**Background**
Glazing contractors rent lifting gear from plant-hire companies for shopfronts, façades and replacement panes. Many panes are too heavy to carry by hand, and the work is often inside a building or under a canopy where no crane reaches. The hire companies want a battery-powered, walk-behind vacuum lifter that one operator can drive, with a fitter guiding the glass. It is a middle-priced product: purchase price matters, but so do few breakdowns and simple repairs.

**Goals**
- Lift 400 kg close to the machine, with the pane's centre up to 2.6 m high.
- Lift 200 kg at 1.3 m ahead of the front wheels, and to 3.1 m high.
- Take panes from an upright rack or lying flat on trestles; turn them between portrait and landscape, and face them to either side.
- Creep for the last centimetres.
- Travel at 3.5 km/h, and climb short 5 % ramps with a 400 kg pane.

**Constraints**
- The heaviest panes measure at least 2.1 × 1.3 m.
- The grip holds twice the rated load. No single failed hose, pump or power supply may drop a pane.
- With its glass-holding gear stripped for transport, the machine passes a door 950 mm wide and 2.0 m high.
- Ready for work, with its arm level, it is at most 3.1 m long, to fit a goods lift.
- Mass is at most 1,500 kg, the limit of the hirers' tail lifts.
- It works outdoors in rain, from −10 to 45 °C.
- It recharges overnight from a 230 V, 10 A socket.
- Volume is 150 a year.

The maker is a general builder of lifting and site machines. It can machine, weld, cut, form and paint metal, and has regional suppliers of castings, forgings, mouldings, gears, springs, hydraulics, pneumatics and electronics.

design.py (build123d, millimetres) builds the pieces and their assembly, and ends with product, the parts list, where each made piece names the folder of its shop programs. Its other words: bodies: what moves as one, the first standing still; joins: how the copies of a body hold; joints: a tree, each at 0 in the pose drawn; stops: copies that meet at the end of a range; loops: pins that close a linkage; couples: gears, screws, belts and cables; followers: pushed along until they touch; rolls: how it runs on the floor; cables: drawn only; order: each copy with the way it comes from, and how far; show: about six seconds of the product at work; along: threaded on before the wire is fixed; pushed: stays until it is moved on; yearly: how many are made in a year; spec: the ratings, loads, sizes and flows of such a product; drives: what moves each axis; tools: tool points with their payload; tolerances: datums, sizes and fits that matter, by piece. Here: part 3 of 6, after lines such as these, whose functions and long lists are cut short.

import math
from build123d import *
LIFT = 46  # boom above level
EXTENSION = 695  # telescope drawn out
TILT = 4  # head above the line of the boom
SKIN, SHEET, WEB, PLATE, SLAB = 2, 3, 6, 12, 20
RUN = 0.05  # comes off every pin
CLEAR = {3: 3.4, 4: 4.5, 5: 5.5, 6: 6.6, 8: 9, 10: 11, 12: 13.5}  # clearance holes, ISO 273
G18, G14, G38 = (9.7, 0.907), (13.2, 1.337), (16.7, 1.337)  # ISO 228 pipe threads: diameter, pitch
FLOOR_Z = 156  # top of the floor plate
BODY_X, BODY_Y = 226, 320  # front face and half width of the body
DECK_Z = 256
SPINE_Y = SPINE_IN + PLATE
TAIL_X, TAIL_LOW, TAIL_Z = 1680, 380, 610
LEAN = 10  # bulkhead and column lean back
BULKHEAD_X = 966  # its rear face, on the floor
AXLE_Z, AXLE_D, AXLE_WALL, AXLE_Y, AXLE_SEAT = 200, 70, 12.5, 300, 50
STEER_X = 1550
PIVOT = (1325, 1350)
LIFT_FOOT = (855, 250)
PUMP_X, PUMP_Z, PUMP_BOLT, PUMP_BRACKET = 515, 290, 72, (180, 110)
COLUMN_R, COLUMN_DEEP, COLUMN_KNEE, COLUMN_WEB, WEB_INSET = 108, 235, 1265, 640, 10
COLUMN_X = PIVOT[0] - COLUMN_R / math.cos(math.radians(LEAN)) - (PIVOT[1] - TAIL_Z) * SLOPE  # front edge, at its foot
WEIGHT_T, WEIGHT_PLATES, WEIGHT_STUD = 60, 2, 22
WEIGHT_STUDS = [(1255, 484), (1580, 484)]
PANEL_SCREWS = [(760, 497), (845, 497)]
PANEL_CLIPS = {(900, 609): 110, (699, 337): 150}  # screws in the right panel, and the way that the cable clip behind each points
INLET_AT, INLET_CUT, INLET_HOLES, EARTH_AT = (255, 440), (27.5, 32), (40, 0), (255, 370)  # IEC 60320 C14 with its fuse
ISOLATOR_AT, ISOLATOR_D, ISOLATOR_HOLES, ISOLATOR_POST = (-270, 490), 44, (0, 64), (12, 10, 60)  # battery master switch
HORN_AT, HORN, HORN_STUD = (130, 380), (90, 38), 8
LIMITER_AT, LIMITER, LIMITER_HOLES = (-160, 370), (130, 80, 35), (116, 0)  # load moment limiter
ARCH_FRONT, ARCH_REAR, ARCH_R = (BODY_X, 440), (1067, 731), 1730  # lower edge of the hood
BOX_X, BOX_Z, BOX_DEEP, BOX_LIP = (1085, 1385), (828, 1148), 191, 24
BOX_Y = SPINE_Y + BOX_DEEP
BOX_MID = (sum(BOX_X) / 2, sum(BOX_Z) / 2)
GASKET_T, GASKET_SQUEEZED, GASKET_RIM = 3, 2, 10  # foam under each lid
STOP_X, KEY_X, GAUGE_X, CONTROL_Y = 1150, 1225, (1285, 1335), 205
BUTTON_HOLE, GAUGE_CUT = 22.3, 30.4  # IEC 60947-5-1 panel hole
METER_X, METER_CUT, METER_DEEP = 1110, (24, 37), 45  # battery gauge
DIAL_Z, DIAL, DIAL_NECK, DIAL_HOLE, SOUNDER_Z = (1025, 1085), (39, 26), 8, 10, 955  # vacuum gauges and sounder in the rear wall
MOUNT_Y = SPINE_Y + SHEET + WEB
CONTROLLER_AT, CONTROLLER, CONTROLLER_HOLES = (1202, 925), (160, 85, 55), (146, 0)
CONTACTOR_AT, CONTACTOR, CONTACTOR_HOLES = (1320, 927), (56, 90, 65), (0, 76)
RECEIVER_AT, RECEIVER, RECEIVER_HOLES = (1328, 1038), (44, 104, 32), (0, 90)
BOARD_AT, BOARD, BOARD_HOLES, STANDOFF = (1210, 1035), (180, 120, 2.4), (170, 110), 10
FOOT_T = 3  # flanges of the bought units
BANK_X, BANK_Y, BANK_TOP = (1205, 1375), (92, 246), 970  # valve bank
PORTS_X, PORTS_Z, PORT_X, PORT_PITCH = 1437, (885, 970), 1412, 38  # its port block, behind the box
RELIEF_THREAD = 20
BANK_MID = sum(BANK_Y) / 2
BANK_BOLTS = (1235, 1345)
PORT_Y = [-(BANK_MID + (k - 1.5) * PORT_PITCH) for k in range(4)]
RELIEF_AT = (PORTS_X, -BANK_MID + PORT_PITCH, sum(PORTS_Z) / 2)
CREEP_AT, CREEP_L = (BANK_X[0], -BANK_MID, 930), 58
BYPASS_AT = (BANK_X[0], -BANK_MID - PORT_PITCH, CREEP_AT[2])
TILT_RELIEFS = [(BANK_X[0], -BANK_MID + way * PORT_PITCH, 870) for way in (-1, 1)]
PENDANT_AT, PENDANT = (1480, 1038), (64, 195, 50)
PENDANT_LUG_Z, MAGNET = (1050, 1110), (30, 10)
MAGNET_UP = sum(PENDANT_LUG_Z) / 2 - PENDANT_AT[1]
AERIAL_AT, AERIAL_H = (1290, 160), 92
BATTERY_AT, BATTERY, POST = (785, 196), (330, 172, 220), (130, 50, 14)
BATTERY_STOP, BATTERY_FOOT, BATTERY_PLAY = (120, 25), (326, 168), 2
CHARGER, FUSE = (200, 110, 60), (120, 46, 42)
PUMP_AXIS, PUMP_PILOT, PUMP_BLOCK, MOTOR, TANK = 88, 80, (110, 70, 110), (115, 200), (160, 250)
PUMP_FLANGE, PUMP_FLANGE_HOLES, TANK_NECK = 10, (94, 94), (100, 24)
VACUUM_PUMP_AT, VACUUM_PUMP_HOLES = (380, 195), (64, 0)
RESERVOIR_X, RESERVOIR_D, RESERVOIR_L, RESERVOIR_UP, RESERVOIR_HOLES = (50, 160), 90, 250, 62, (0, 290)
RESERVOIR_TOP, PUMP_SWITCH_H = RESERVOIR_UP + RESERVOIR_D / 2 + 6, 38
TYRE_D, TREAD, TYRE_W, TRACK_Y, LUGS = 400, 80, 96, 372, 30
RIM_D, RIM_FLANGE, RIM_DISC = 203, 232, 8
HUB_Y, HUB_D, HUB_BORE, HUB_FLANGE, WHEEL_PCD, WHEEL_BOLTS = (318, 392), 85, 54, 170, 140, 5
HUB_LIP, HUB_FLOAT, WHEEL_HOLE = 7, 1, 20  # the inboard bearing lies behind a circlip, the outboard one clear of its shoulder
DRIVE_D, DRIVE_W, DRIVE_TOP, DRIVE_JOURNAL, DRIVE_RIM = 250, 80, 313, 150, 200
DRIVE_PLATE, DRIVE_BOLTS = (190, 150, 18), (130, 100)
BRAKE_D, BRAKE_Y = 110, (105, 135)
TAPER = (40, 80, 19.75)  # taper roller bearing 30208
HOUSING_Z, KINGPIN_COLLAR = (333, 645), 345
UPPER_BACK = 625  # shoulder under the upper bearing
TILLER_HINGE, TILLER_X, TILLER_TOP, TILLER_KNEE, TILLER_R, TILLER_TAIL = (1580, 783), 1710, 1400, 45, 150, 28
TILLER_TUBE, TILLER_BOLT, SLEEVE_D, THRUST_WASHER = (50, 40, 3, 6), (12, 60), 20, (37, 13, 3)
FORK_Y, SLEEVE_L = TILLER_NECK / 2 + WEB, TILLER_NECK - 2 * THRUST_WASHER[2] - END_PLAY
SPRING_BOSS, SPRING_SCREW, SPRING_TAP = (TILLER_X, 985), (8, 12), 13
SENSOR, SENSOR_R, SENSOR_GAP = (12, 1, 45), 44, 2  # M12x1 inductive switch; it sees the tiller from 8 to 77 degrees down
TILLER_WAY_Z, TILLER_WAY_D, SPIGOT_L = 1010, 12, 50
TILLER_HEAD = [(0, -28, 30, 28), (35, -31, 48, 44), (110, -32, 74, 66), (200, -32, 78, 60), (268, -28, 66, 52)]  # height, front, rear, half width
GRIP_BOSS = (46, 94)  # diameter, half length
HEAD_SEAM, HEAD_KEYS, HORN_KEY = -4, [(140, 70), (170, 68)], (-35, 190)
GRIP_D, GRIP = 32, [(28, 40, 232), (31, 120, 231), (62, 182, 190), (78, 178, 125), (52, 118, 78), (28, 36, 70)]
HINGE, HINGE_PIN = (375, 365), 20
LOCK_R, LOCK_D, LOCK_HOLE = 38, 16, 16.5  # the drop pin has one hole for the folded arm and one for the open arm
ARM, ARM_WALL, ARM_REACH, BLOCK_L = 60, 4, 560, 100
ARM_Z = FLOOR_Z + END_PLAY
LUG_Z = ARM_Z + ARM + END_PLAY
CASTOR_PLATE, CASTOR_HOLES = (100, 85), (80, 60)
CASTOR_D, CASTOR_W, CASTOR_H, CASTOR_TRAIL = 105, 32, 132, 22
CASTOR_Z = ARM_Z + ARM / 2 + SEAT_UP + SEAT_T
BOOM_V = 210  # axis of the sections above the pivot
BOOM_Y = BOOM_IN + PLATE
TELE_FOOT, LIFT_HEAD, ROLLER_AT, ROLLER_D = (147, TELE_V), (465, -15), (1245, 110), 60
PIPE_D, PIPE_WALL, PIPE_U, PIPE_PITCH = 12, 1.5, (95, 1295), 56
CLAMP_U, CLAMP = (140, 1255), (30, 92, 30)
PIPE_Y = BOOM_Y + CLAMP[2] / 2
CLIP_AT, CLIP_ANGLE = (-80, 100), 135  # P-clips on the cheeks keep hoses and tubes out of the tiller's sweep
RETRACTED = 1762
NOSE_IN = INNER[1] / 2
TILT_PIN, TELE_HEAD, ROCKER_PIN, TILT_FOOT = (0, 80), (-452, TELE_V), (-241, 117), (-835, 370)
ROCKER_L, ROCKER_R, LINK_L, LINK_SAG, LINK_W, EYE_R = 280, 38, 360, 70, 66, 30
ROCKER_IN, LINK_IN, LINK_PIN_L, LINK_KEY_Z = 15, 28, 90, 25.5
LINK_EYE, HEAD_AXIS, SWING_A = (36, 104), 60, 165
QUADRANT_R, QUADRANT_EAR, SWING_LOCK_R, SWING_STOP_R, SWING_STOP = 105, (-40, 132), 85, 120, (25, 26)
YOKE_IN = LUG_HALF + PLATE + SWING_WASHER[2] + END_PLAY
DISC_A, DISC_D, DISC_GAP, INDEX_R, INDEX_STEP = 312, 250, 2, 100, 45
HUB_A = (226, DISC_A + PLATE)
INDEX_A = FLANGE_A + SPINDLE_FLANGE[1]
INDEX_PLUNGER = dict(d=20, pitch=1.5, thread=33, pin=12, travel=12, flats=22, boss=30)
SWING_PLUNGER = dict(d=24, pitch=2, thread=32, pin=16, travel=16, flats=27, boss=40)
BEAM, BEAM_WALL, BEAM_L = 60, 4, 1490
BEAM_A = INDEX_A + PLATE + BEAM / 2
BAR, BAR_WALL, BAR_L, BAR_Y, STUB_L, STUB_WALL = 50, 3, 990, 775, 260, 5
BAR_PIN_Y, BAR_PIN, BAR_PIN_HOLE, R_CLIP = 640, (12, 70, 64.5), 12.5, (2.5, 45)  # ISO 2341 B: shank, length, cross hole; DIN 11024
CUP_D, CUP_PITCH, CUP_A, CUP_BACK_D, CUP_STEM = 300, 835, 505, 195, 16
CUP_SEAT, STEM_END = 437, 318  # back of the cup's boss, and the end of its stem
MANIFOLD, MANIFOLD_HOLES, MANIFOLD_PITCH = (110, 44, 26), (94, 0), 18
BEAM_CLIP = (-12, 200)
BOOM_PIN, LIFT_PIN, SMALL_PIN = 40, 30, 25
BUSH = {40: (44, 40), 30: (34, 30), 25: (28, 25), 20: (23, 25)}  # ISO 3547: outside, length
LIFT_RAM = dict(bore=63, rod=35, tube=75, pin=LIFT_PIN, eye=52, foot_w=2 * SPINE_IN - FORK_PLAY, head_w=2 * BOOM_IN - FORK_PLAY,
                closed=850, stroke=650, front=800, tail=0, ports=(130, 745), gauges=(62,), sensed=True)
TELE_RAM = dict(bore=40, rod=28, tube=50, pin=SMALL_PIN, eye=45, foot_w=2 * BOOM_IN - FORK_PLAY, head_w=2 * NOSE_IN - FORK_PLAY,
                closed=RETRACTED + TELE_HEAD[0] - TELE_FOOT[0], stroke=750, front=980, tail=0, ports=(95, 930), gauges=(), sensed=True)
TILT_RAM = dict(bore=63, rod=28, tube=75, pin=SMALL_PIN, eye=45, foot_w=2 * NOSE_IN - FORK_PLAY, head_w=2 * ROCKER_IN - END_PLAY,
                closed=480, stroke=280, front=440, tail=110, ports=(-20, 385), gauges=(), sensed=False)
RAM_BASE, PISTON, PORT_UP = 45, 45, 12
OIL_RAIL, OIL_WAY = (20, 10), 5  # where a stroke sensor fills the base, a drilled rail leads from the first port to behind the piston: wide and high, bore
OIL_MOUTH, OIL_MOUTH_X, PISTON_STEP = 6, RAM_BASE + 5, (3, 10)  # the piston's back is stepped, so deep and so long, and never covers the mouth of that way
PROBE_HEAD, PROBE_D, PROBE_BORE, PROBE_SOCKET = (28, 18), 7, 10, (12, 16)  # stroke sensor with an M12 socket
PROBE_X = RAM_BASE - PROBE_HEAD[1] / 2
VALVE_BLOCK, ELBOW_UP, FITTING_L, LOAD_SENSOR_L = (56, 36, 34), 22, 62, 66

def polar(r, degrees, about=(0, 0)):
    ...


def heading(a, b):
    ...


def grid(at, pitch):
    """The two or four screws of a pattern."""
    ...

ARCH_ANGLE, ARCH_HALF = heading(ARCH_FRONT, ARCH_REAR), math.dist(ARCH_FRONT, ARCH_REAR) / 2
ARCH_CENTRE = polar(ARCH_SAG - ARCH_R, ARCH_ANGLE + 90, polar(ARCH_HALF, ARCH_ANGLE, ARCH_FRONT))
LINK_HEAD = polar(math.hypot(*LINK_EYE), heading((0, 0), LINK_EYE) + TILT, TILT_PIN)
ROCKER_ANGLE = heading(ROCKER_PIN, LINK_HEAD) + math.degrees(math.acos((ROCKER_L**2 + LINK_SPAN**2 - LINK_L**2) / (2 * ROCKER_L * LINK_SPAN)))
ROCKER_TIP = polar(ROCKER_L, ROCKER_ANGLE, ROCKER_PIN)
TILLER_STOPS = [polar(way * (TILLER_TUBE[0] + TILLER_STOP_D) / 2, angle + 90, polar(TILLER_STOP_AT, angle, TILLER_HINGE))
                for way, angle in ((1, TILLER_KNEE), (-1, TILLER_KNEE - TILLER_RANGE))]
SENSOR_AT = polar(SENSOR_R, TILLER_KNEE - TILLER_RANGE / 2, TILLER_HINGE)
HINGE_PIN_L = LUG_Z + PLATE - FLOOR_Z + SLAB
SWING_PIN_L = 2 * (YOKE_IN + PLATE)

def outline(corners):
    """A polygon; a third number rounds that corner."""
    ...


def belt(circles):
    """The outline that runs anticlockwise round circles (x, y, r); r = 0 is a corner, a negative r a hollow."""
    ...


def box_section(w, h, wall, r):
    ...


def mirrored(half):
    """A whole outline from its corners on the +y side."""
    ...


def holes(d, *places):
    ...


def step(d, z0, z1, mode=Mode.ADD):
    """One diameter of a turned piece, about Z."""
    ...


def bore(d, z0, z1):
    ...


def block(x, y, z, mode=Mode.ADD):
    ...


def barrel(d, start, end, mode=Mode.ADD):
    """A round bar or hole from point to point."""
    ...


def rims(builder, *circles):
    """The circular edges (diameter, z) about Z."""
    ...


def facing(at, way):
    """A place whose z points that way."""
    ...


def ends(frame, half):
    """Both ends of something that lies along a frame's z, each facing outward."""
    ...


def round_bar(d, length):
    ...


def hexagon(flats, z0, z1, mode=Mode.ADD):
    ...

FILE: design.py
def make_tube_plug():
    with BuildPart() as plug:
        with BuildSketch():
            RectangleRounded(BAR, BAR, 2 * BAR_WALL)
        extrude(amount=3)
        ribs = BAR - 2 * BAR_WALL + 0.08  # a little over the bore
        extrude(box_section(ribs, ribs, 2, BAR_WALL + 0.04), amount=-14)
    return plug.part


KNOB_STUD = 25


def make_star_knob():
    with BuildPart() as knob:
        with BuildSketch(Plane.XY.offset(13)):
            Circle(20)
            with PolarLocations(23, 7):
                Circle(6.5, mode=Mode.SUBTRACT)
        extrude(amount=13)
        step(18, 0, 13)
        step(8, -KNOB_STUD, 0)
    return knob.part


def make_plunger_body(plunger):
    with BuildPart() as body:
        hexagon(plunger["flats"], 0, 10)
        step(plunger["d"], -plunger["thread"], 0)
        Hole(plunger["pin"] / 2 + 0.03)
    return body.part


def make_plunger_pin(plunger):
    tip, r = -plunger["thread"] - plunger["travel"], plunger["pin"] / 2
    with BuildPart() as pin:
        revolve(Plane.XZ * outline([(0, tip), (r - 1, tip), (r, tip + 1), (r, 10), (10, 10), (10, 24, 6), (16.5, 29, 3), (16.5, 42, 7), (0, 42)]), Axis.Z)
    return pin.part


def make_drop_pin():
    with BuildPart() as pin:
        with BuildLine() as path:
            FilletPolyline((0, 0, 4 - HINGE_PIN_L), (0, 0, 24), (65, 0, 24), radius=20)
        with BuildSketch(Plane.XY.offset(4 - HINGE_PIN_L)):
            Circle(LOCK_D / 2)
        sweep(path=path.wire())
        step(LOCK_D + 8, 0, 3)
    return pin.part


# ================================================================ wheels
def make_front_tyre():
    crown, seat, flange, half = TYRE_D / 2, RIM_D / 2, RIM_FLANGE / 2, TREAD / 2
    wall = [(seat, half - 4), (flange, half - 4), (flange + 2, half + 3), (158, TYRE_W / 2, 120), (crown, half, 9)]
    with BuildPart() as tyre:
        revolve(Plane.XZ * outline([*mirrored(wall)[:5], (crown, 3), (crown - 6, 2), (crown - 6, -2), (crown, -3), *mirrored(wall)[5:]]), Axis.Z)
        for way in (-1, 1):
            with Locations((0, 0, way * (half - 5))):
                with PolarLocations(crown, LUGS, 90 / LUGS * (1 + way)):
                    Box(22, 13, 44, mode=Mode.SUBTRACT)
    return tyre.part


def make_front_rim():
    seat, flange, half = RIM_D / 2, RIM_FLANGE / 2, TREAD / 2
    with BuildPart() as rim:
        revolve(Plane.XZ * outline([(HUB_D / 2 + 0.15, -RIM_DISC), (seat - 4, -RIM_DISC), (seat - 4, -half, 5), (flange, -half), (flange, 4 - half), (seat, 4 - half),
                                    (seat, half - 4), (flange, half - 4), (flange, half), (seat - 4, half, 5), (seat - 4, 0, 6), (HUB_D / 2 + 0.15, 0)]), Axis.Z)
        with PolarLocations(WHEEL_PCD / 2, WHEEL_BOLTS):
            Hole(CLEAR[12] / 2)
        with PolarLocations(WHEEL_PCD / 2, WHEEL_BOLTS, 180 / WHEEL_BOLTS):
            Hole(WHEEL_HOLE / 2)
        with BuildSketch():
            with PolarLocations(83, WHEEL_BOLTS, 90 / WHEEL_BOLTS):
                RegularPolygon(7.5, 6)
        extrude(amount=7)  # the bolts that join its halves
    return rim.part


def make_drive_unit():
    """Bracket, gear case and motor. z runs along the axle, to the right; y points down."""
    top, (long, wide, thick), side = DRIVE_D / 2 - DRIVE_TOP, DRIVE_PLATE, DRIVE_W / 2 + 1
    with BuildPart() as unit:
        extrude(Plane.XY.offset(-wide / 2) * belt([(0, 0, 92), (-85, top, 0), (85, top, 0)]), amount=wide / 2 - side - 4)
        block((-long / 2, long / 2), (top, top + thick), (-wide / 2, wide / 2))
        step(150, -BRAKE_Y[0] + 8, -wide / 2)
        step(122, -BRAKE_Y[0], -BRAKE_Y[0] + 8)
        step(DRIVE_JOURNAL + 14, -side - 4, -side)
        step(DRIVE_JOURNAL - 0.1, -side, side)
        step(DRIVE_JOURNAL + 14, side, side + 6)
        step(135, side, 125)
        step(112, 125, 150)
        chamfer(rims(unit, (112, 150), (150, -BRAKE_Y[0] + 8)), 5)
        step(96, 150, 153)  # end cap and its screws
        with Locations((0, 0, 153)):
            with PolarLocations(38, 3, 30):
                Cylinder(4, 5)
        block((-32, 32), (-82, -60), (78, 118))  # terminal board
        for x in (-18, 18):
            barrel(10, (x, -80, 98), (x, -94, 98))
        for x, z in grid((0, 0), DRIVE_BOLTS):
            barrel(12, (x, top, z), (x, top + 16, z), Mode.SUBTRACT)
    return unit.part


def make_drive_brake():
    with BuildPart() as brake:
        step(BRAKE_D, -BRAKE_Y[1], -BRAKE_Y[0])
        fillet(rims(brake, (BRAKE_D, -BRAKE_Y[1])), 7)
        with Locations((0, 0, -BRAKE_Y[1])):
            with PolarLocations(38, 3, 30):
                Hole(5, 4)
    return brake.part


def make_drive_wheel():
    with BuildPart() as wheel:
        Cylinder(DRIVE_RIM / 2, DRIVE_W)
        Hole(DRIVE_JOURNAL / 2)
        with Locations(*ends(Location(), DRIVE_W / 2)):
            with PolarLocations(91, 8):
                Hole(4.5, 4)
    return wheel.part


def make_drive_tyre():
    with BuildPart() as tyre:
        Cylinder(DRIVE_D / 2, DRIVE_W)
        fillet(tyre.edges().filter_by(GeomType.CIRCLE), 7)
        Hole(DRIVE_RIM / 2)
        for way in (-1, 1):
            with Locations((0, 0, way * DRIVE_W * 0.32)):
                with PolarLocations(DRIVE_D / 2, 24, 3.75 * (2 + way)):
                    Box(7, 5, DRIVE_W / 2, mode=Mode.SUBTRACT)
    return tyre.part


CASTOR_AXLE = (CASTOR_TRAIL, CASTOR_H - CASTOR_D / 2)


def make_castor_plate():
    with BuildPart() as plate:
        with BuildSketch():
            RectangleRounded(*CASTOR_PLATE, 8)
        extrude(amount=FOOT_T)
        step(60, FOOT_T, 8)
        step(16, 8, 14)
        step(26, 14, 17)
        holes(CLEAR[8], *grid((0, 0), CASTOR_HOLES))
    return plate.part


def make_castor_fork():
    half = CASTOR_W / 2 + 4
    with BuildPart() as fork:
        step(62, 8.05, 13.95)
        Hole(8.05)
        for y in (-half, half + 3):
            extrude(Plane.XZ.offset(-y) * belt([(-20, 12, 0), (20, 12, 0), (*CASTOR_AXLE, 13)]), amount=3)
        barrel(10, (CASTOR_AXLE[0], -half, CASTOR_AXLE[1]), (CASTOR_AXLE[0], half, CASTOR_AXLE[1]))
        for way in (-1, 1):
            barrel(16, (CASTOR_AXLE[0], way * half, CASTOR_AXLE[1]), (CASTOR_AXLE[0], way * (half + 9), CASTOR_AXLE[1]))
    return fork.part


def make_castor_hub():
    with BuildPart() as hub:
        Cylinder(0.33 * CASTOR_D, CASTOR_W - 4)
        Cylinder(13, CASTOR_W + 7.6)
        Hole(5.05)
    return hub.part


def make_castor_tyre():
    with BuildPart() as tyre:
        Cylinder(CASTOR_D / 2, CASTOR_W)
        fillet(tyre.edges().filter_by(GeomType.CIRCLE), 7)
        Hole(0.33 * CASTOR_D)
    return tyre.part


# ================================================================ hydraulics
def ram_sensor(ram):
    """Its head lies in the cylinder's base, its probe in the hollow rod, and its socket beside the ports."""
    with BuildPart() as sensor:
        barrel(PROBE_HEAD[0], (RAM_BASE - PROBE_HEAD[1], 0, 0), (RAM_BASE, 0, 0))
        barrel(PROBE_D, (RAM_BASE, 0, 0), (RAM_BASE + ram["stroke"] + PISTON - 5, 0, 0))
        barrel(PROBE_SOCKET[0], (PROBE_X, 0, 0), (PROBE_X, ram["tube"] / 2 + PROBE_SOCKET[1], 0))
    return sensor.part


def ram_barrel(ram):
    """Along x from the foot pin, which lies along z; the ports face +y."""
    room = RAM_BASE + PISTON + ram["stroke"]
    with BuildPart() as tube:
        barrel(ram["tube"], (-ram["tail"] or ram["eye"] / 2 - 4, 0, 0), (ram["front"], 0, 0))
        barrel(ram["tube"] + 6, (ram["front"] - 32, 0, 0), (ram["front"] - 3, 0, 0))  # screwed gland
        Cylinder(ram["eye"] / 2, ram["foot_w"])
        if ram["sensed"]:
            block((OIL_MOUTH_X - OIL_MOUTH, ram["ports"][0]), (0, ram["tube"] / 2 + OIL_RAIL[1]), (-OIL_RAIL[0] / 2, OIL_RAIL[0] / 2))
        for x in ram["ports"]:
            barrel(26, (x, 0, 0), (x, ram["tube"] / 2 + PORT_UP, 0))
            barrel(G38[0], (x, ram["tube"] / 2, 0), (x, ram["tube"] / 2 + PORT_UP, 0), Mode.SUBTRACT)
        for x in ram["gauges"]:
            barrel(22, (x, 0, 0), (x, ram["tube"] / 2 + PORT_UP, 0))
            barrel(G14[0], (x, ram["tube"] / 2, 0), (x, ram["tube"] / 2 + PORT_UP, 0), Mode.SUBTRACT)
        barrel(ram["bore"], (RAM_BASE, 0, 0), (room, 0, 0), Mode.SUBTRACT)
        barrel(ram["rod"] + 0.1, (room, 0, 0), (ram["front"], 0, 0), Mode.SUBTRACT)
        Hole(BUSH[ram["pin"]][0] / 2)
        if ram["sensed"]:
            add(ram_sensor(ram), mode=Mode.SUBTRACT)
            barrel(OIL_WAY, (OIL_MOUTH_X, ram["tube"] / 2, 0), (ram["ports"][0], ram["tube"] / 2, 0), Mode.SUBTRACT)
            barrel(OIL_MOUTH, (OIL_MOUTH_X, 0, 0), (OIL_MOUTH_X, (ram["tube"] + OIL_MOUTH) / 2, 0), Mode.SUBTRACT)
    return tube.part


def ram_rod(ram):
    """Along -x from the head pin."""
    tail = RAM_BASE - ram["closed"]
    with BuildPart() as rod:
        barrel(ram["bore"] - 0.1, (tail + (PISTON_STEP[1] if ram["sensed"] else 0), 0, 0), (tail + PISTON, 0, 0))
        barrel(ram["rod"], (tail, 0, 0), (0, 0, 0))
        Cylinder(ram["eye"] / 2, ram["head_w"])
        Hole(BUSH[ram["pin"]][0] / 2)
        if ram["sensed"]:
            barrel(ram["bore"] - 2 * PISTON_STEP[0], (tail, 0, 0), (tail + PISTON_STEP[1], 0, 0))
            barrel(PROBE_BORE, (tail, 0, 0), (tail + ram["stroke"] + PISTON, 0, 0), Mode.SUBTRACT)
    return rod.part


def make_holding_valve():
    long, wide, high = VALVE_BLOCK
    with BuildPart() as valve:
        block((-long / 2, long / 2), (-wide / 2, wide / 2), (0, high))
        barrel(20, (-long / 2 - 16, 0, high / 2), (long / 2 + 10, 0, high / 2))
        step(G38[0], -10, 0)
        hexagon(8, high, high + 8)  # screw for lowering without power
    return valve.part


def make_load_sensor():
    with BuildPart() as sensor:
        hexagon(24, 0, 12)
        step(26, 12, LOAD_SENSOR_L - 14)
        step(14, LOAD_SENSOR_L - 14, LOAD_SENSOR_L)
        barrel(10, (0, 0, 22), (0, 20, 22))  # port for the rod side's pressure
        step(G14[0], -9, 0)
    return sensor.part


def make_port_elbow():
    with BuildPart() as elbow:
        hexagon(22, 0, 8)
        step(17, 8, ELBOW_UP + 9)
        barrel(15, (0, 0, ELBOW_UP), (-30, 0, ELBOW_UP))
        step(G38[0], -10, 0)
    return elbow.part


def make_hose_fitting():
    with BuildPart() as fitting:
        hexagon(19, 0, 8)
        step(14, 8, 14)
        hexagon(19, 14, 28)
        step(20, 31, FITTING_L)
        step(12, 28, 31)
        step(G14[0], -11, 0)
        Hole(3)
    return fitting.part


def make_pipe_union():
    with BuildPart() as union:
        hexagon(20, -15, 0)
        step(13, 0, 8)
        step(19, 8, FITTING_L - 20)
        bore(PIPE_D, -15, 0)
        Hole(3)
    return union.part


def make_pipe_clamp():
    with BuildPart() as clamp:
        block((-CLAMP[0] / 2, CLAMP[0] / 2), (-CLAMP[1] / 2, CLAMP[1] / 2), (0, CLAMP[2]))
        fillet(clamp.edges().filter_by(Axis.Z), 3)
        holes(CLEAR[8], (0, 0))
        holes(PIPE_D, *[facing((0, way * PIPE_PITCH / 2, CLAMP[2] / 2), (1, 0, 0)) for way in (-1, 1)])
    return clamp.part


CARTRIDGES = [(RELIEF_AT, Vector(RELIEF_AT) - (18, 0, 0)), *[(at, Vector(at) + (18, 0, 0)) for at in (CREEP_AT, BYPASS_AT, *TILT_RELIEFS)]]

def make_valve_bank():
    """Manifold with its port block, where it stands on the machine."""
    across, low = (-BANK_Y[1], -BANK_Y[0]), BOX_Z[0] + SHEET
    with BuildPart() as bank:
        block(BANK_X, across, (low, BANK_TOP))
        block((BANK_X[1], PORTS_X), across, PORTS_Z)
        for mouth, floor in CARTRIDGES:
            barrel(RELIEF_THREAD, mouth, floor, Mode.SUBTRACT)
        for y in PORT_Y:
            barrel(G14[0], (PORT_X, y, PORTS_Z[0]), (PORT_X, y, PORTS_Z[0] + 14), Mode.SUBTRACT)
            barrel(G14[0], (PORT_X, y, PORTS_Z[1]), (PORT_X, y, PORTS_Z[1] - 14), Mode.SUBTRACT)
        for x in BANK_BOLTS:
            barrel(8, (x, -BANK_MID, low), (x, -BANK_MID, low + 20), Mode.SUBTRACT)
    return bank.part


def make_relief_valve():
    with BuildPart() as valve:
        hexagon(24, 0, 22)
        hexagon(17, 22, 30)
        step(15, 30, 44)
        step(RELIEF_THREAD, -15, 0)
    return valve.part


def make_creep_valve():
    with BuildPart() as valve:
        hexagon(24, 0, 12)
        step(36, 12, CREEP_L - 6)
        step(20, CREEP_L - 6, CREEP_L)
        step(RELIEF_THREAD, -15, 0)
    return valve.part


def make_bypass_valve():
    with BuildPart() as valve:
        hexagon(24, 0, 16)
        step(20, 16, 30)
        step(RELIEF_THREAD, -15, 0)
    return valve.part


def make_solenoid_valve():
    with BuildPart() as valve:
        block((-23, 23), (-30, 30), (0, 52))
        barrel(42, (0, -74, 27), (0, 74, 27))
        for way in (-1, 1):
            block((-14, 14), (way * 38, way * 66), (40, 76))  # coil plug
    return valve.part


PUMP_FACES = [Pos(0, y * PUMP_BLOCK[1] / 2, PUMP_AXIS) * Rot(-90 * y, 0, 0) for y in (-1, 1)]  # for the motor and for the tank


def make_pump_block():
    long, wide, high = PUMP_BLOCK
    with BuildPart() as part:
        block((-PUMP_BOLT - 14, PUMP_BOLT + 14), (-wide / 2, wide / 2), (0, 8))
        block((-long / 2, long / 2), (-wide / 2, wide / 2), (8, PUMP_AXIS + high / 2))
        holes(CLEAR[8], *grid((0, 0), (2 * PUMP_BOLT, 0)))
        with Locations(*PUMP_FACES):
            Hole(PUMP_PILOT / 2, 6)
            with Locations(*grid((0, 0), PUMP_FLANGE_HOLES)):
                Hole(CLEAR[6] / 2, wide)
        for x in (-25, 25):
            barrel(G14[0], (x, 0, PUMP_AXIS + high / 2 - 14), (x, 0, PUMP_AXIS + high / 2), Mode.SUBTRACT)
    return part.part


def pump_flange(face, hole):
    with BuildPart() as flange:
        with BuildSketch(face):
            RectangleRounded(PUMP_BLOCK[0], PUMP_BLOCK[2], 8)
            with Locations(*grid((0, 0), PUMP_FLANGE_HOLES)):
                Circle(hole / 2, mode=Mode.SUBTRACT)
        extrude(amount=PUMP_FLANGE)
        with Locations(face):
            step(PUMP_PILOT - RUN, -5, 0)
    return flange.part


def make_pump_motor():
    start = -PUMP_BLOCK[1] / 2
    with BuildPart() as motor:
        barrel(MOTOR[0], (0, start, PUMP_AXIS), (0, start - MOTOR[1], PUMP_AXIS))
        fillet(motor.edges().filter_by(GeomType.CIRCLE).sort_by(Axis.Y)[0], 12)
        add(pump_flange(PUMP_FACES[0], CLEAR[6]))
        barrel(52, (0, start - 110, PUMP_AXIS + 50), (0, start - 110, PUMP_AXIS + 105))  # start contactor
        for y in (-110, -170):
            barrel(10, (0, start + y, PUMP_AXIS + 40), (0, start + y, PUMP_AXIS + (117 if y > -150 else 72)))
    return motor.part


def make_oil_tank():
    start = PUMP_BLOCK[1] / 2
    with BuildPart() as tank:
        barrel(TANK[0], (0, start + TANK_NECK[1], PUMP_AXIS), (0, start + TANK[1], PUMP_AXIS))
        fillet(tank.edges().filter_by(GeomType.CIRCLE), 16)
        barrel(TANK_NECK[0], (0, start, PUMP_AXIS), (0, start + TANK_NECK[1], PUMP_AXIS))
        add(pump_flange(PUMP_FACES[1], 6))
        barrel(38, (0, start + 80, PUMP_AXIS), (0, start + 80, PUMP_AXIS + TANK[0] / 2 + 25))  # filler and breather
        barrel(TANK[0] - 20, (0, start + TANK_NECK[1] + 8, PUMP_AXIS), (0, start + TANK[1] - 8, PUMP_AXIS), Mode.SUBTRACT)
        barrel(PUMP_PILOT - 10, (0, start - 5, PUMP_AXIS), (0, start + TANK_NECK[1] + 8, PUMP_AXIS), Mode.SUBTRACT)
    return tank.part


# ================================================================ vacuum
def make_vacuum_pump():
    with BuildPart() as pump:
        block((-40, 40), (-30, 30), (0, FOOT_T))
        block((-22, 22), (-30, 30), (FOOT_T, 30))
        barrel(52, (0, -75, 42), (0, 25, 42))
        block((-26, 26), (25, 80), (12, 92))
        barrel(9, (0, 52, 90), (0, 52, 106))
        holes(CLEAR[5], *grid((0, 0), VACUUM_PUMP_HOLES))
    return pump.part


def make_reservoir():
    half = RESERVOIR_L / 2
    with BuildPart() as tank:
        barrel(RESERVOIR_D, (0, -half + 10, RESERVOIR_UP), (0, half - 10, RESERVOIR_UP))
        fillet(tank.edges().filter_by(GeomType.CIRCLE), 28)
        barrel(24, (0, -half, RESERVOIR_UP), (0, half, RESERVOIR_UP))
        block((-18, 18), (-RESERVOIR_HOLES[1] / 2 - 10, RESERVOIR_HOLES[1] / 2 + 10), (0, FOOT_T))
        block((-12, 12), (-70, 70), (FOOT_T, RESERVOIR_UP))
        step(22, RESERVOIR_UP, RESERVOIR_TOP)
        barrel(RESERVOIR_D - 8, (0, -half + 34, RESERVOIR_UP), (0, half - 34, RESERVOIR_UP), Mode.SUBTRACT)
        bore(G14[0], RESERVOIR_UP, RESERVOIR_TOP)
        barrel(G14[0], (0, -half, RESERVOIR_UP), (0, half, RESERVOIR_UP), Mode.SUBTRACT)
        holes(CLEAR[5], *grid((0, 0), RESERVOIR_HOLES))
    return tank.part


def make_check_valve():
    with BuildPart() as valve:
        hexagon(19, 0, 28)
        step(14, 28, 40)
        step(G14[0], -9, 0)
    return valve.part


def make_pump_switch():
    with BuildPart() as switch:
        hexagon(24, 0, 14)
        step(22, 14, PUMP_SWITCH_H)
        step(G14[0], -9, 0)
    return switch.part


def make_grip_valve():
    """With its filter bowl below, its grip coil above and its release coil beside it; x points up."""
    with BuildPart() as valve:
        block((-14, 14), (-14, 14), (0, 58))
        barrel(26, (14, 0, 16), (52, 0, 16))
        barrel(26, (0, 14, 16), (0, 52, 16))
        barrel(26, (-14, 0, 43), (-42, 0, 43))
        barrel(14, (14, 0, 46), (30, 0, 46))
        barrel(10, (0, -14, 46), (0, -24, 46))  # gauge port, on the cups' side
        step(G14[0], -9, 0)
    return valve.part


MANIFOLD_OUT = MANIFOLD[1] / 2 + 14
MANIFOLD_PORTS = [*[(x * 1.5 * MANIFOLD_PITCH, way * MANIFOLD_OUT, 15) for x in (-1, 1) for way in (-1, 1)], *[(x * MANIFOLD_PITCH / 2, -MANIFOLD_OUT, 15) for x in (-1, 1)]]


def make_vacuum_manifold():
    with BuildPart() as manifold:
        block((-MANIFOLD[0] / 2, MANIFOLD[0] / 2), (-MANIFOLD[1] / 2, MANIFOLD[1] / 2), (0, FOOT_T))
        block((-38, 38), (-MANIFOLD[1] / 2, MANIFOLD[1] / 2), (FOOT_T, MANIFOLD[2]))
        for x, y, z in MANIFOLD_PORTS:
            barrel(14, (x, 0, z), (x, y, z))
        holes(CLEAR[4], *grid((0, 0), MANIFOLD_HOLES))
    return manifold.part


def make_cup_pad():
    """The lip lies on z = 0, the cup behind it."""
    lip, back = CUP_D / 2, CUP_BACK_D / 2
    with BuildPart() as pad:
        revolve(Plane.XZ * outline([(0, -24), (0, -16), (lip - 30, -16), (lip - 4, 0), (lip, 0), (lip, -12, 8), (lip - 26, -36, 30), (back, -38), (back, -24)]), Axis.Z)
    return pad.part


def make_cup_back():
    seat, end, r = CUP_SEAT - CUP_A, STEM_END - CUP_A, CUP_BACK_D / 2
    with BuildPart() as back:
        revolve(Plane.XZ * outline([(0, -24), (r, -24), (r, -44, 3), (r - 8, -44), (r - 10, -33), (22, -33), (19, seat), (0, seat)]), Axis.Z)
        for angle in range(0, 360, 45):
            extrude(Plane.XZ.rotated((0, 0, angle)) * outline([(15, -30), (r - 6, -30), (r - 6, -42), (15, seat + 3)]), amount=3, both=True)
        with Locations((0, 0, -33)):
            with PolarLocations(r - 20, 8, 22.5):
                Cylinder(5, 7)  # the screws that hold the pad
        step(CUP_STEM, end, seat)
        bore(G18[0], end, end + 10)
        Hole(3)
    return back.part


def make_cup_cock():
    with BuildPart() as cock:
        hexagon(14, 0, 6)
        step(15, 6, 30)
        barrel(14, (0, 0, 20), (26, 0, 20))
        block((-4, 4), (-16, 16), (30, 36))  # handle
        step(G18[0], -8, 0)
    return cock.part


# ================================================================ electrics
def make_battery():
    long, wide, high = BATTERY
    with BuildPart() as battery:
        block((-BATTERY_FOOT[0] / 2, BATTERY_FOOT[0] / 2), (-BATTERY_FOOT[1] / 2, BATTERY_FOOT[1] / 2), (0, high - 28))
        block((-long / 2, long / 2), (-wide / 2, wide / 2), (high - 28, high))
        fillet(battery.edges().filter_by(Axis.Z), 6)
        for way in (-1, 1):
            barrel(20, (way * POST[0], POST[1], high), (way * POST[0], POST[1], high + POST[2]))
    return battery.part


def wall_unit(size, fins):
    """A case that two screws hold through the side panel."""
    with BuildPart() as unit:
        block((-size[0] / 2, size[0] / 2), (-size[1] / 2, size[1] / 2), (0, size[2]))
        fillet(unit.edges().filter_by(Axis.Z), 5)
        if fins:
            with Locations((0, 0, size[2])):
                with GridLocations(0, 12, 1, fins):
                    Box(size[0], 6, 20, mode=Mode.SUBTRACT)
        with Locations(*grid((0, 0), (PANEL_SCREWS[1][0] - PANEL_SCREWS[0][0], 0))):
            Hole(3, 10)
    return unit.part


def make_charger():
    return wall_unit(CHARGER, 7)


def make_fuse_holder():
    return wall_unit(FUSE, 0)


INLET_TABS, INLET_DEEP = [(-7, 3), (7, 3), (0, 7)], 32  # live, neutral, earth
INLET_FLANGE = [(20, 0, 5), (13.5, 16, 2), (-13.5, 16, 2), (-20, 0, 5), (-13.5, -16, 2), (13.5, -16, 2)]
BOOT_Z = (-WEB - 2, -50)


def make_charging_inlet():
    wide, high = INLET_CUT
    with BuildPart() as inlet:
        extrude(belt(INLET_FLANGE), amount=FOOT_T)
        block((0.2 - wide / 2, wide / 2 - 0.2), (0.2 - high / 2, high / 2 - 0.2), (8 - INLET_DEEP, 0))
        block((-12.3, 12.3), (-3.3, 13.3), (-13.5, FOOT_T), Mode.SUBTRACT)
        block((-12, 12), (-14.2, -6.2), (FOOT_T - 0.5, FOOT_T), Mode.SUBTRACT)  # fuse drawer
        for x, y in INLET_TABS:
            block((x - 1, x + 1), (y - 2, y + 2), (-13.5, 1))
            block((x - 0.4, x + 0.4), (y - 3.15, y + 3.15), (-INLET_DEEP, 8 - INLET_DEEP))
        with Locations(*[(x, y, FOOT_T) for x, y in grid((0, 0), INLET_HOLES)]):
            CounterSinkHole(CLEAR[3] / 2, 3.36, FOOT_T, 90)
    return inlet.part


def make_inlet_cap():
    with BuildPart() as cap:
        extrude(Plane.XY.offset(FOOT_T) * belt(INLET_FLANGE), amount=3)
        block((-6, 6), (-18, -14), (FOOT_T + 3, FOOT_T + 9))  # finger tab
        block((-12.33, 12.33), (-3.33, 13.33), (-8, FOOT_T))
        block((-10.8, 10.8), (-1.8, 11.8), (-8, FOOT_T), Mode.SUBTRACT)
    return cap.part


def make_inlet_boot():
    x, y = [size / 2 - 0.23 for size in INLET_CUT]  # a little under the inlet's body
    with BuildPart() as boot:
        block((-x - 1.5, x + 1.5), (-y - 1.5, y + 1.5), BOOT_Z)
        block((-x, x), (-y, y), (BOOT_Z[0], BOOT_Z[1] + 1.5), Mode.SUBTRACT)
        block((-10, 10), (0.5, 9.5), BOOT_Z, Mode.SUBTRACT)
    return boot.part


def make_horn():
    d, high = HORN
    with BuildPart() as horn:
        revolve(Plane.XZ * outline([(0, -WEB), (HORN_STUD / 2, -WEB), (HORN_STUD / 2, 0), (20, 0), (26, high - 16), (d / 2, high - 14), (d / 2, high - 6), (d / 2 - 12, high, 6), (0, high)]), Axis.Z)
    return horn.part


LUG_T, LUG_L = 0.8, 20


def make_earth_lug():
    with BuildPart() as lug:
        step(10, 0, LUG_T)
        block((-2.5, 2.5), (0, LUG_L), (0, LUG_T))
        barrel(5, (0, LUG_L / 2, 2.6), (0, LUG_L, 2.6))
        Hole(CLEAR[5] / 2)
    return lug.part


def make_battery_isolator():
    with BuildPart() as switch:
        with BuildSketch():
            RectangleRounded(56, ISOLATOR_HOLES[1] + 16, 8)
        extrude(amount=FOOT_T)
        step(ISOLATOR_D, 15 - ISOLATOR_POST[2], 0)
        step(36, FOOT_T, 12)
        block((-4, 4), (-22, 22), (12, 32))  # handle
        for x, y in grid((0, 0), (2 * ISOLATOR_POST[0], 2 * ISOLATOR_POST[1])):
            barrel(8, (x, y, -ISOLATOR_POST[2]), (x, y, 0))
        holes(CLEAR[5], *grid((0, 0), ISOLATOR_HOLES))
    return switch.part


def flanged_unit(size, pitch):
    """A case on a flange with two screw holes."""
    body = [s - 28 if p else s for s, p in zip(size, pitch)]
    with BuildPart() as unit:
        block((-body[0] / 2, body[0] / 2), (-body[1] / 2, body[1] / 2), (FOOT_T, size[2]))
        fillet(unit.edges().filter_by(Axis.Z), 4)
        block((-size[0] / 2, size[0] / 2), (-size[1] / 2, size[1] / 2), (0, FOOT_T))
        holes(CLEAR[5], *grid((0, 0), pitch))
    return unit.part


CONTROLLER_POSTS, CONTACTOR_POSTS, POST_H = (-45, -15, 15, 45), (-14, 14), 12


def make_traction_controller():
    with BuildPart() as unit:
        add(flanged_unit(CONTROLLER, CONTROLLER_HOLES))
        for x in CONTROLLER_POSTS:  # B-, M1, M2, B+
            barrel(12, (x, 22, CONTROLLER[2]), (x, 22, CONTROLLER[2] + POST_H))
        block((-25, 25), (-32, -18), (CONTROLLER[2], CONTROLLER[2] + POST_H))  # signal socket
    return unit.part


def make_main_contactor():
    with BuildPart() as unit:
        add(flanged_unit(CONTACTOR, CONTACTOR_HOLES))
        for x in CONTACTOR_POSTS:
            barrel(12, (x, 10, CONTACTOR[2]), (x, 10, CONTACTOR[2] + POST_H))
    return unit.part


def make_radio_receiver():
    return flanged_unit(RECEIVER, RECEIVER_HOLES)


def make_load_limiter():
    return flanged_unit(LIMITER, LIMITER_HOLES)


def make_battery_gauge():
    x, y = [size / 2 for size in METER_CUT]
    with BuildPart() as gauge:
        with BuildSketch():
            RectangleRounded(2 * x + 4, 2 * y + 6, 2)
        extrude(amount=4)
        block((-x, x), (-y, y), (-METER_DEEP, 0))
        block((-5, 5), (-15, 15), (3, 4), Mode.SUBTRACT)  # display
    return gauge.part


def panel_switch(head):
    """Collar and threaded neck of a 22 mm control."""
    with BuildPart() as switch:
        step(29.5, 0, head)
        step(22, -13, 0)
    return switch.part


def make_contact_block():
    with BuildPart() as contacts:
        step(29, -13, -SHEET)
        bore(22, -13, -SHEET)
        block((-15, 15), (-19, 19), (-47, -13))
    return contacts.part


def make_stop_button():
    return panel_switch(11)


def make_stop_mushroom():
    with BuildPart() as head:
        revolve(Plane.XZ * outline([(0, 11), (9, 11), (9, 20), (20, 20, 1.5), (20, 39, 9), (0, 39)]), Axis.Z)
    return head.part


def make_key_switch():
    with BuildPart() as switch:
        add(panel_switch(14))
        block((-1, 1), (-10, 10), (14, 38))
    return switch.part


def make_vacuum_switch():
    with BuildPart() as switch:
        block((-19, 19), (-19, 19), (0, 1.5))  # panel seal
        block((-17, 17), (-17, 17), (0, 7))
        block((-GAUGE_CUT / 2, GAUGE_CUT / 2), (-GAUGE_CUT / 2, GAUGE_CUT / 2), (-32, 0))
        block((-12, 12), (-4, 12), (6, 7), Mode.SUBTRACT)  # display
        step(10, -42, -32)
    return switch.part


DIAL_FACE, TEE_L = DIAL_NECK + DIAL[1] - 6, 30


def make_vacuum_gauge():
    with BuildPart() as gauge:
        step(DIAL[0], DIAL_NECK, DIAL_NECK + DIAL[1])
        bore(DIAL[0] - 3, DIAL_FACE, DIAL_NECK + DIAL[1])
        block((-7, 7), (-7, 7), (0, DIAL_NECK))
        step(G18[0], -8, 0)
    return gauge.part


def make_gauge_dial():
    r = DIAL[0] / 2 - 1.6
    with BuildPart() as dial:
        step(2 * r, DIAL_FACE, DIAL_FACE + 1)
        with Locations((0, 0, DIAL_FACE + 1)):
            with PolarLocations(r - 3, 11, -45, 270, endpoint=True):
                Box(4, 0.6, 0.6, mode=Mode.SUBTRACT)
        extrude(Plane.XY.offset(DIAL_FACE + 1) * belt([(0, 0, 2), (*polar(r - 6, -45), 0.3)]), amount=1)  # pointer
    return dial.part


def make_gauge_fitting():
    with BuildPart() as tee:
        hexagon(17, 0, TEE_L - 10)
        step(9, TEE_L - 10, TEE_L)
        barrel(9, (0, 0, 14), (0, 20, 14))
        bore(G18[0], 0, 8)
    return tee.part


def make_sounder():
    with BuildPart() as sounder:
        add(panel_switch(14))
        fillet(rims(sounder, (29.5, 14)), 4)
        step(19, -42, -13)
    return sounder.part


def make_sounder_nut():
    with BuildPart() as nut:
        hexagon(27, 0, 8)
        Hole(22 / 2)
    return nut.part


def make_tiller_switch():
    return round_bar(SENSOR[0], SENSOR[2])


def make_pendant():
    wide, high, deep = PENDANT
    with BuildPart() as pendant:
        block((-wide / 2, wide / 2), (-high / 2, high / 2), (0, deep))
        fillet(pendant.edges().filter_by(Axis.Z), 18)
        fillet(pendant.edges().group_by(Axis.Z)[-1], 9)
        with Locations((0, -22, deep)):
            with GridLocations(24, 26, 2, 5):
                Cylinder(8, 5)
        barrel(18, (0, 64, deep), (0, 64, deep + 6))  # stop button
        barrel(30, (0, 64, deep + 6), (0, 64, deep + 14))
        barrel(20, (0, -high / 2 + 5, deep / 2), (0, -high / 2 - 30, deep / 2))
        barrel(MAGNET[0] + 0.1, (0, MAGNET_UP, 0), (0, MAGNET_UP, MAGNET[1]), Mode.SUBTRACT)
    return pendant.part


def make_aerial():
    with BuildPart() as aerial:
        revolve(Plane.XZ * outline([(0, -12), (5, -12), (5, 0), (15, 0), (15, 6), (5, 30), (4, AERIAL_H - 24), (7, AERIAL_H - 18), (7, AERIAL_H, 5), (0, AERIAL_H)]), Axis.Z)
    return aerial.part


def tiller_shell(inset):
    with BuildPart() as shell:
        for z, front, rear, half in TILLER_HEAD:
            with BuildSketch(Plane.XY.offset(z)):
                with Locations(((front + rear) / 2, 0)):
                    RectangleRounded(rear - front - 2 * inset, 2 * (half - inset), 0.4 * half - inset)
        loft()
    return shell.part


def make_tiller_head():
    w, h, wall, r = TILLER_TUBE
    with BuildPart() as seam:  # between the two halves of its shell
        block((HEAD_SEAM - 0.6, HEAD_SEAM + 0.6), (-80, 80), (0, TILLER_HEAD[-1][0]))
        add(tiller_shell(1), mode=Mode.SUBTRACT)
    with BuildPart() as head:
        add(tiller_shell(0))
        add(seam.part, mode=Mode.SUBTRACT)
        for z, half in HEAD_KEYS:
            barrel(18, (HEAD_SEAM + 18, -half, z), (HEAD_SEAM + 18, half, z))
        barrel(26, (0, 0, HORN_KEY[1]), (HORN_KEY[0], 0, HORN_KEY[1]))
        for way in (-1, 1):
            with BuildLine(mode=Mode.PRIVATE):
                grip = Spline(*[(x, way * y, z) for x, y, z in GRIP])
            with BuildSketch(Plane(grip @ 0, z_dir=grip % 0)):
                Circle(GRIP_D / 2)
            sweep(path=grip)
        barrel(GRIP_BOSS[0], (GRIP[0][0], -GRIP_BOSS[1], GRIP[0][2]), (GRIP[0][0], GRIP_BOSS[1], GRIP[0][2]))
        with BuildSketch():
            RectangleRounded(w - 2 * wall - 0.1, h - 2 * wall - 0.1, r - wall)
        extrude(amount=-SPIGOT_L)
        barrel(6, (w / 2 - wall - 10, 0, -SPIGOT_L / 2), (w / 2, 0, -SPIGOT_L / 2), Mode.SUBTRACT)
    return head.part


def make_belly_switch():
    z, front, rear, half = TILLER_HEAD[-1]
    with BuildPart() as button:
        with BuildSketch(Plane.XY.offset(z)):
            with Locations(((front + rear) / 2, 0)):
                RectangleRounded(rear - front, 2 * half, 0.4 * half)
        extrude(amount=30)
        fillet(button.edges().group_by(Axis.Z)[-1], 18)
    return button.part


def make_throttle_wing():
    with BuildPart() as wing:
        extrude(belt([(0, 0, 26), (36, 24, 8), (-34, 24, 8)]), amount=13, both=True)
        Hole(GRIP_BOSS[0] / 2)
    return wing.part


# ================================================================ where everything stands
SIDES = (-1, 1)  # left, right


def side(y):
    """For a plate drawn as seen from the left, with its far face at y."""
    return Pos(0, y, 0) * Rot(90, 0, 0)


def side_pair(inner, t):
    return [side(-inner), side(inner + t)]


def flat_pair(z, t):
    """For a plate drawn in plan on the right side."""
    return [Pos(0, 0, z + t) * Rot(180, 0, 0), Pos(0, 0, z)]


def pair(frame, inner, t):
    return [frame * Pos(0, 0, -inner - t), frame * Pos(0, 0, inner)]


def across(x, z, y=0):
    return Pos(x, y, z) * Rot(-90, 0, 0)


def aimed(at, x_dir, z_dir):
    return Plane(at, x_dir, z_dir).location


def on(frame, points, z=0):
    return [frame * Pos(x, y, z) for x, y in points]


def mouths(frame, half):
    """Both ends of a bore, each facing inward."""
    return [end * Rot(180, 0, 0) for end in ends(frame, half)]


def spot(frame, x=0, y=0, z=0):
    return [round(v, 3) for v in (frame * Pos(x, y, z)).position]


def way(frame, x=0, y=0, z=1):
    return [round(v, 5) for v in ((frame * Pos(x, y, z)).position - frame.position).normalized()]


FLIP = Rot(180, 0, 0)
UP_SLOPE, AHEAD = (polar(1, 90 - LEAN)[0], 0, polar(1, 90 - LEAN)[1]), (polar(1, 180 - LEAN)[0], 0, polar(1, 180 - LEAN)[1])
BULKHEAD = aimed((BULKHEAD_X, 0, FLOOR_Z), (0, -1, 0), AHEAD)
WEBS = [aimed((COLUMN_X + x, 0, TAIL_Z), UP_SLOPE, AHEAD) for x in (WEB_INSET + WEB, COLUMN_DEEP - WEB_INSET)]
FRONT_WALL = aimed((BODY_X + WEB, 0, FLOOR_Z), (0, -1, 0), (-1, 0, 0))
CROWN = polar(ARCH_R, ARCH_ANGLE + 90, ARCH_CENTRE)
HOOD = Pos(CROWN[0], 0, CROWN[1]) * Rot(0, -ARCH_ANGLE, 0)
AXLES = ends(across(0, AXLE_Z), 0)
RIMS = [axle * Pos(0, 0, TRACK_Y) for axle in AXLES]
STUDS = [ends(across(*p), 0)[k] for k in (0, 1) for p in WEIGHT_STUDS]
WEIGHTS = [f for k in range(WEIGHT_PLATES) for f in side_pair(SPINE_Y + k * WEIGHT_T, WEIGHT_T)]
STEER = Pos(STEER_X, 0, 0)
DRIVE = across(STEER_X, DRIVE_D / 2)
TILLER_PIN = across(*TILLER_HINGE)
GAS_OUT = math.dist(SPRING_BOSS, TILLER_STOPS[1])
GAS_TUBE = side(FORK_Y + SPRING_SCREW[1] / 2) * Pos(*SPRING_BOSS) * Rot(0, 0, heading(SPRING_BOSS, TILLER_STOPS[1]))
SPRING_SEATS = [across(*p, FORK_Y) for p in (TILLER_STOPS[1], SPRING_BOSS)]
HANDLE = Pos(TILLER_X, 0, TILLER_TOP)
ARMS = [aimed((HINGE[0], s * HINGE[1], ARM_Z + ARM / 2), (0, 1, 0), (1, 0, 0)) for s in SIDES]
CASTORS = [Pos(HINGE[0] + ARM_REACH, s * HINGE[1], CASTOR_Z) for s in SIDES]
HOLDERS = [arm * Pos(0, 0, ARM_REACH) for arm in ARMS]
CASTOR_WHEELS = [castor * across(*CASTOR_AXLE) for castor in CASTORS]
LIDS = ends(across(*BOX_MID), BOX_Y + GASKET_SQUEEZED)
DIALS = [aimed((BOX_X[1], CONTROL_Y, z), (0, 1, 0), (1, 0, 0)) for z in DIAL_Z]
TEES = [aimed((BOX_X[1] - SHEET, CONTROL_Y, z), (0, 0, -1), (-1, 0, 0)) for z in DIAL_Z]
SOUNDER = facing((BOX_X[1], CONTROL_Y, SOUNDER_Z), (1, 0, 0))
TILLER_SWITCH = facing((SENSOR_AT[0], -TILLER_TUBE[1] / 2 - SENSOR_GAP, SENSOR_AT[1]), (0, -1, 0))
MOUNT = side(MOUNT_Y)
BOARD_PLACE = MOUNT * Pos(*BOARD_AT, -STANDOFF) * Rot(0, 180, 0)
AERIAL = Pos(AERIAL_AT[0], -AERIAL_AT[1], BOX_Z[1])
PENDANT_PLACE = side(-WEB / 2) * Pos(*PENDANT_AT)
POWER_UNIT = Pos(PUMP_X, 0, PUMP_Z + PLATE)
BATTERIES = [Pos(BATTERY_AT[0], s * BATTERY_AT[1], FLOOR_Z) * Rot(0, 0, 90 * (1 - s)) for s in SIDES]
VACUUM_PUMPS = [Pos(VACUUM_PUMP_AT[0], s * VACUUM_PUMP_AT[1], LUG_Z + PLATE) * Rot(0, 0, 90 * (1 - s)) for s in SIDES]
RESERVOIRS = [Pos(x, 0, DECK_Z + WEB) for x in RESERVOIR_X]
WALL_UNITS = [f * FLIP for f in ends(across((PANEL_SCREWS[0][0] + PANEL_SCREWS[1][0]) / 2, PANEL_SCREWS[0][1]), BODY_Y - SHEET)]
INLET, ISOLATOR = [BULKHEAD * Pos(*p) * Rot(0, 180, 0) for p in (INLET_AT, ISOLATOR_AT)]
EARTH = BULKHEAD * Pos(*EARTH_AT, WEB)
LIMITER_PLACE = BULKHEAD * Pos(*LIMITER_AT, WEB)
METER = Pos(METER_X, CONTROL_Y, BOX_Z[1])
CONTROLS = [Pos(x, CONTROL_Y, BOX_Z[1]) for x in (STOP_X, KEY_X)]

BOOM = Pos(PIVOT[0], 0, PIVOT[1]) * Rot(0, LIFT, 0) * aimed((0, 0, 0), (-1, 0, 0), (0, 1, 0))
NOSE_AT = BOOM * Pos(RETRACTED + EXTENSION, 0, 0)
OUTER_TUBE, INNER_TUBE = [frame * aimed((0, BOOM_V, 0), (0, 1, 0), (1, 0, 0)) for frame in (BOOM, NOSE_AT)]
PIPES = [OUTER_TUBE * Pos(b * PIPE_PITCH / 2, s * PIPE_Y, sum(PIPE_U) / 2) for s in SIDES for b in (1, -1)]
CLAMPS = [f for u in CLAMP_U for f in ends(BOOM * Pos(u, BOOM_V), BOOM_Y)]
ROLLER = BOOM * Pos(*ROLLER_AT)
ROCKER = NOSE_AT * Pos(*ROCKER_PIN) * Rot(0, 0, ROCKER_ANGLE)
LINK = NOSE_AT * Pos(*ROCKER_TIP) * Rot(0, 0, heading(ROCKER_TIP, LINK_HEAD))
HEAD = NOSE_AT * Pos(*TILT_PIN) * Rot(0, 0, TILT)
LINK_PINS = [ROCKER * Pos(ROCKER_L, 0) * Rot(0, 0, 180), HEAD * Pos(*LINK_EYE)]
SWING = HEAD * Pos(SWING_A, HEAD_AXIS) * Rot(-90, 0, 0)
SPINDLE = HEAD * Pos(0, HEAD_AXIS) * Rot(0, 90, 0)
FRAME = HEAD * Pos(BEAM_A, HEAD_AXIS)
BARS = [FRAME * Pos(0, 0, s * BAR_Y) * Rot(-90, 0, 0) for s in SIDES]
CUPS = [HEAD * Pos(CUP_A, HEAD_AXIS + b * CUP_PITCH / 2, s * BAR_Y) * Rot(0, 90, 0) * Rot(0, 0, 90 * (1 - s)) for s in SIDES for b in (1, -1)]
BAR_PINS = [FRAME * aimed((BEAM / 2, 0, s * BAR_PIN_Y), (0, 0, s), (1, 0, 0)) for s in SIDES]
MANIFOLD_AT = FRAME * aimed((BEAM / 2, 0, 0), (0, 0, 1), (1, 0, 0))
SWING_LOCK = SWING * Pos(SWING_LOCK_R, 0, YOKE_IN + SWING_PLUNGER["thread"])
INDEX_LOCK = SPINDLE * Pos(-INDEX_R, 0, INDEX_A - DISC_GAP - INDEX_PLUNGER["thread"]) * FLIP
CLIPS = [*[BOOM * aimed((*CLIP_AT, s * BOOM_Y), (*polar(1, CLIP_ANGLE), 0), (0, 0, s)) for s in SIDES], FRAME * aimed((BEAM_CLIP[0], BEAM / 2, BEAM_CLIP[1]), (1, 0, 0), (0, 1, 0))]
CABLE_CLIPS = [side(BODY_Y - SHEET) * Pos(*at) * Rot(0, 0, angle) for at, angle in PANEL_CLIPS.items()]
TAPERS = [STEER * Pos(0, 0, KINGPIN_COLLAR + TAPER[2]) * FLIP, STEER * Pos(0, 0, UPPER_BACK), SPINDLE * Pos(0, 0, HUB_A[0] + TAPER[2]) * FLIP]

LIFT_TOP = spot(BOOM, *LIFT_HEAD)[::2]
LIFT_OUT = math.dist(LIFT_FOOT, LIFT_TOP) - LIFT_RAM["closed"]
TILT_OUT = math.dist(TILT_FOOT, ROCKER_TIP) - TILT_RAM["closed"]
RAMS = [(LIFT_RAM, side(0) * Pos(*LIFT_FOOT) * Rot(0, 0, heading(LIFT_FOOT, LIFT_TOP)), LIFT_OUT),
        (TELE_RAM, BOOM * Pos(*TELE_FOOT) * FLIP, EXTENSION),
        (TILT_RAM, NOSE_AT * Pos(*TILT_FOOT) * Rot(0, 0, heading(TILT_FOOT, ROCKER_TIP)), TILT_OUT)]
RODS = [frame * Pos(ram["closed"] + out, 0) for ram, frame, out in RAMS]
RAM_PORTS = [[frame * Pos(x, ram["tube"] / 2 + PORT_UP) * Rot(-90, 0, 0) for x in ram["ports"]] for ram, frame, _ in RAMS]
LOAD_SENSOR = RAMS[0][1] * Pos(LIFT_RAM["gauges"][0], LIFT_RAM["tube"] / 2 + PORT_UP) * Rot(-90, 0, 0)

# Pins that caps close: the place of each, and half the width that its caps span.
CAPPED = {"Boom pin-1": (BOOM, BOOM_Y), "Lift head pin-1": (BOOM * Pos(*LIFT_HEAD), BOOM_Y), "Telescope pin-1": (BOOM * Pos(*TELE_FOOT), BOOM_Y),
          "Lift foot pin-1": (across(*LIFT_FOOT), SPINE_Y), "Swing pin-1": (SWING, SWING_PIN_L / 2),
          **{f"Nose pin-{k + 1}": (NOSE_AT * Pos(*p), NOSE_IN + PLATE) for k, p in enumerate((TELE_HEAD, TILT_FOOT, ROCKER_PIN, TILT_PIN))}}
SMALL_CAPPED = {"Roller pin-1": (ROLLER, BOOM_Y),
                **{f"Outrigger pin-{k + 1}": (Pos(HINGE[0], s * HINGE[1], LUG_Z + PLATE - HINGE_PIN_L / 2), HINGE_PIN_L / 2) for k, s in enumerate(SIDES)}}
PINS = CAPPED | SMALL_CAPPED

# Keyed pins: the place of each, where its key ends, and its diameter.
KEYED = {**{pin: (*CAPPED[pin], LIFT_PIN) for pin in ("Lift foot pin-1", "Lift head pin-1")},
         **{pin: (*CAPPED[pin], SMALL_PIN) for pin in CAPPED if pin.startswith(("Telescope", "Nose"))},
         **{f"Link pin-{k + 1}": (frame, LINK_KEY_Z, SMALL_PIN) for k, frame in enumerate(LINK_PINS)}}
PIN_PLACES = {}
for pin_name, (pin_place, _) in PINS.items():
    PIN_PLACES.setdefault(pin_name.rpartition("-")[0], []).append(pin_place)
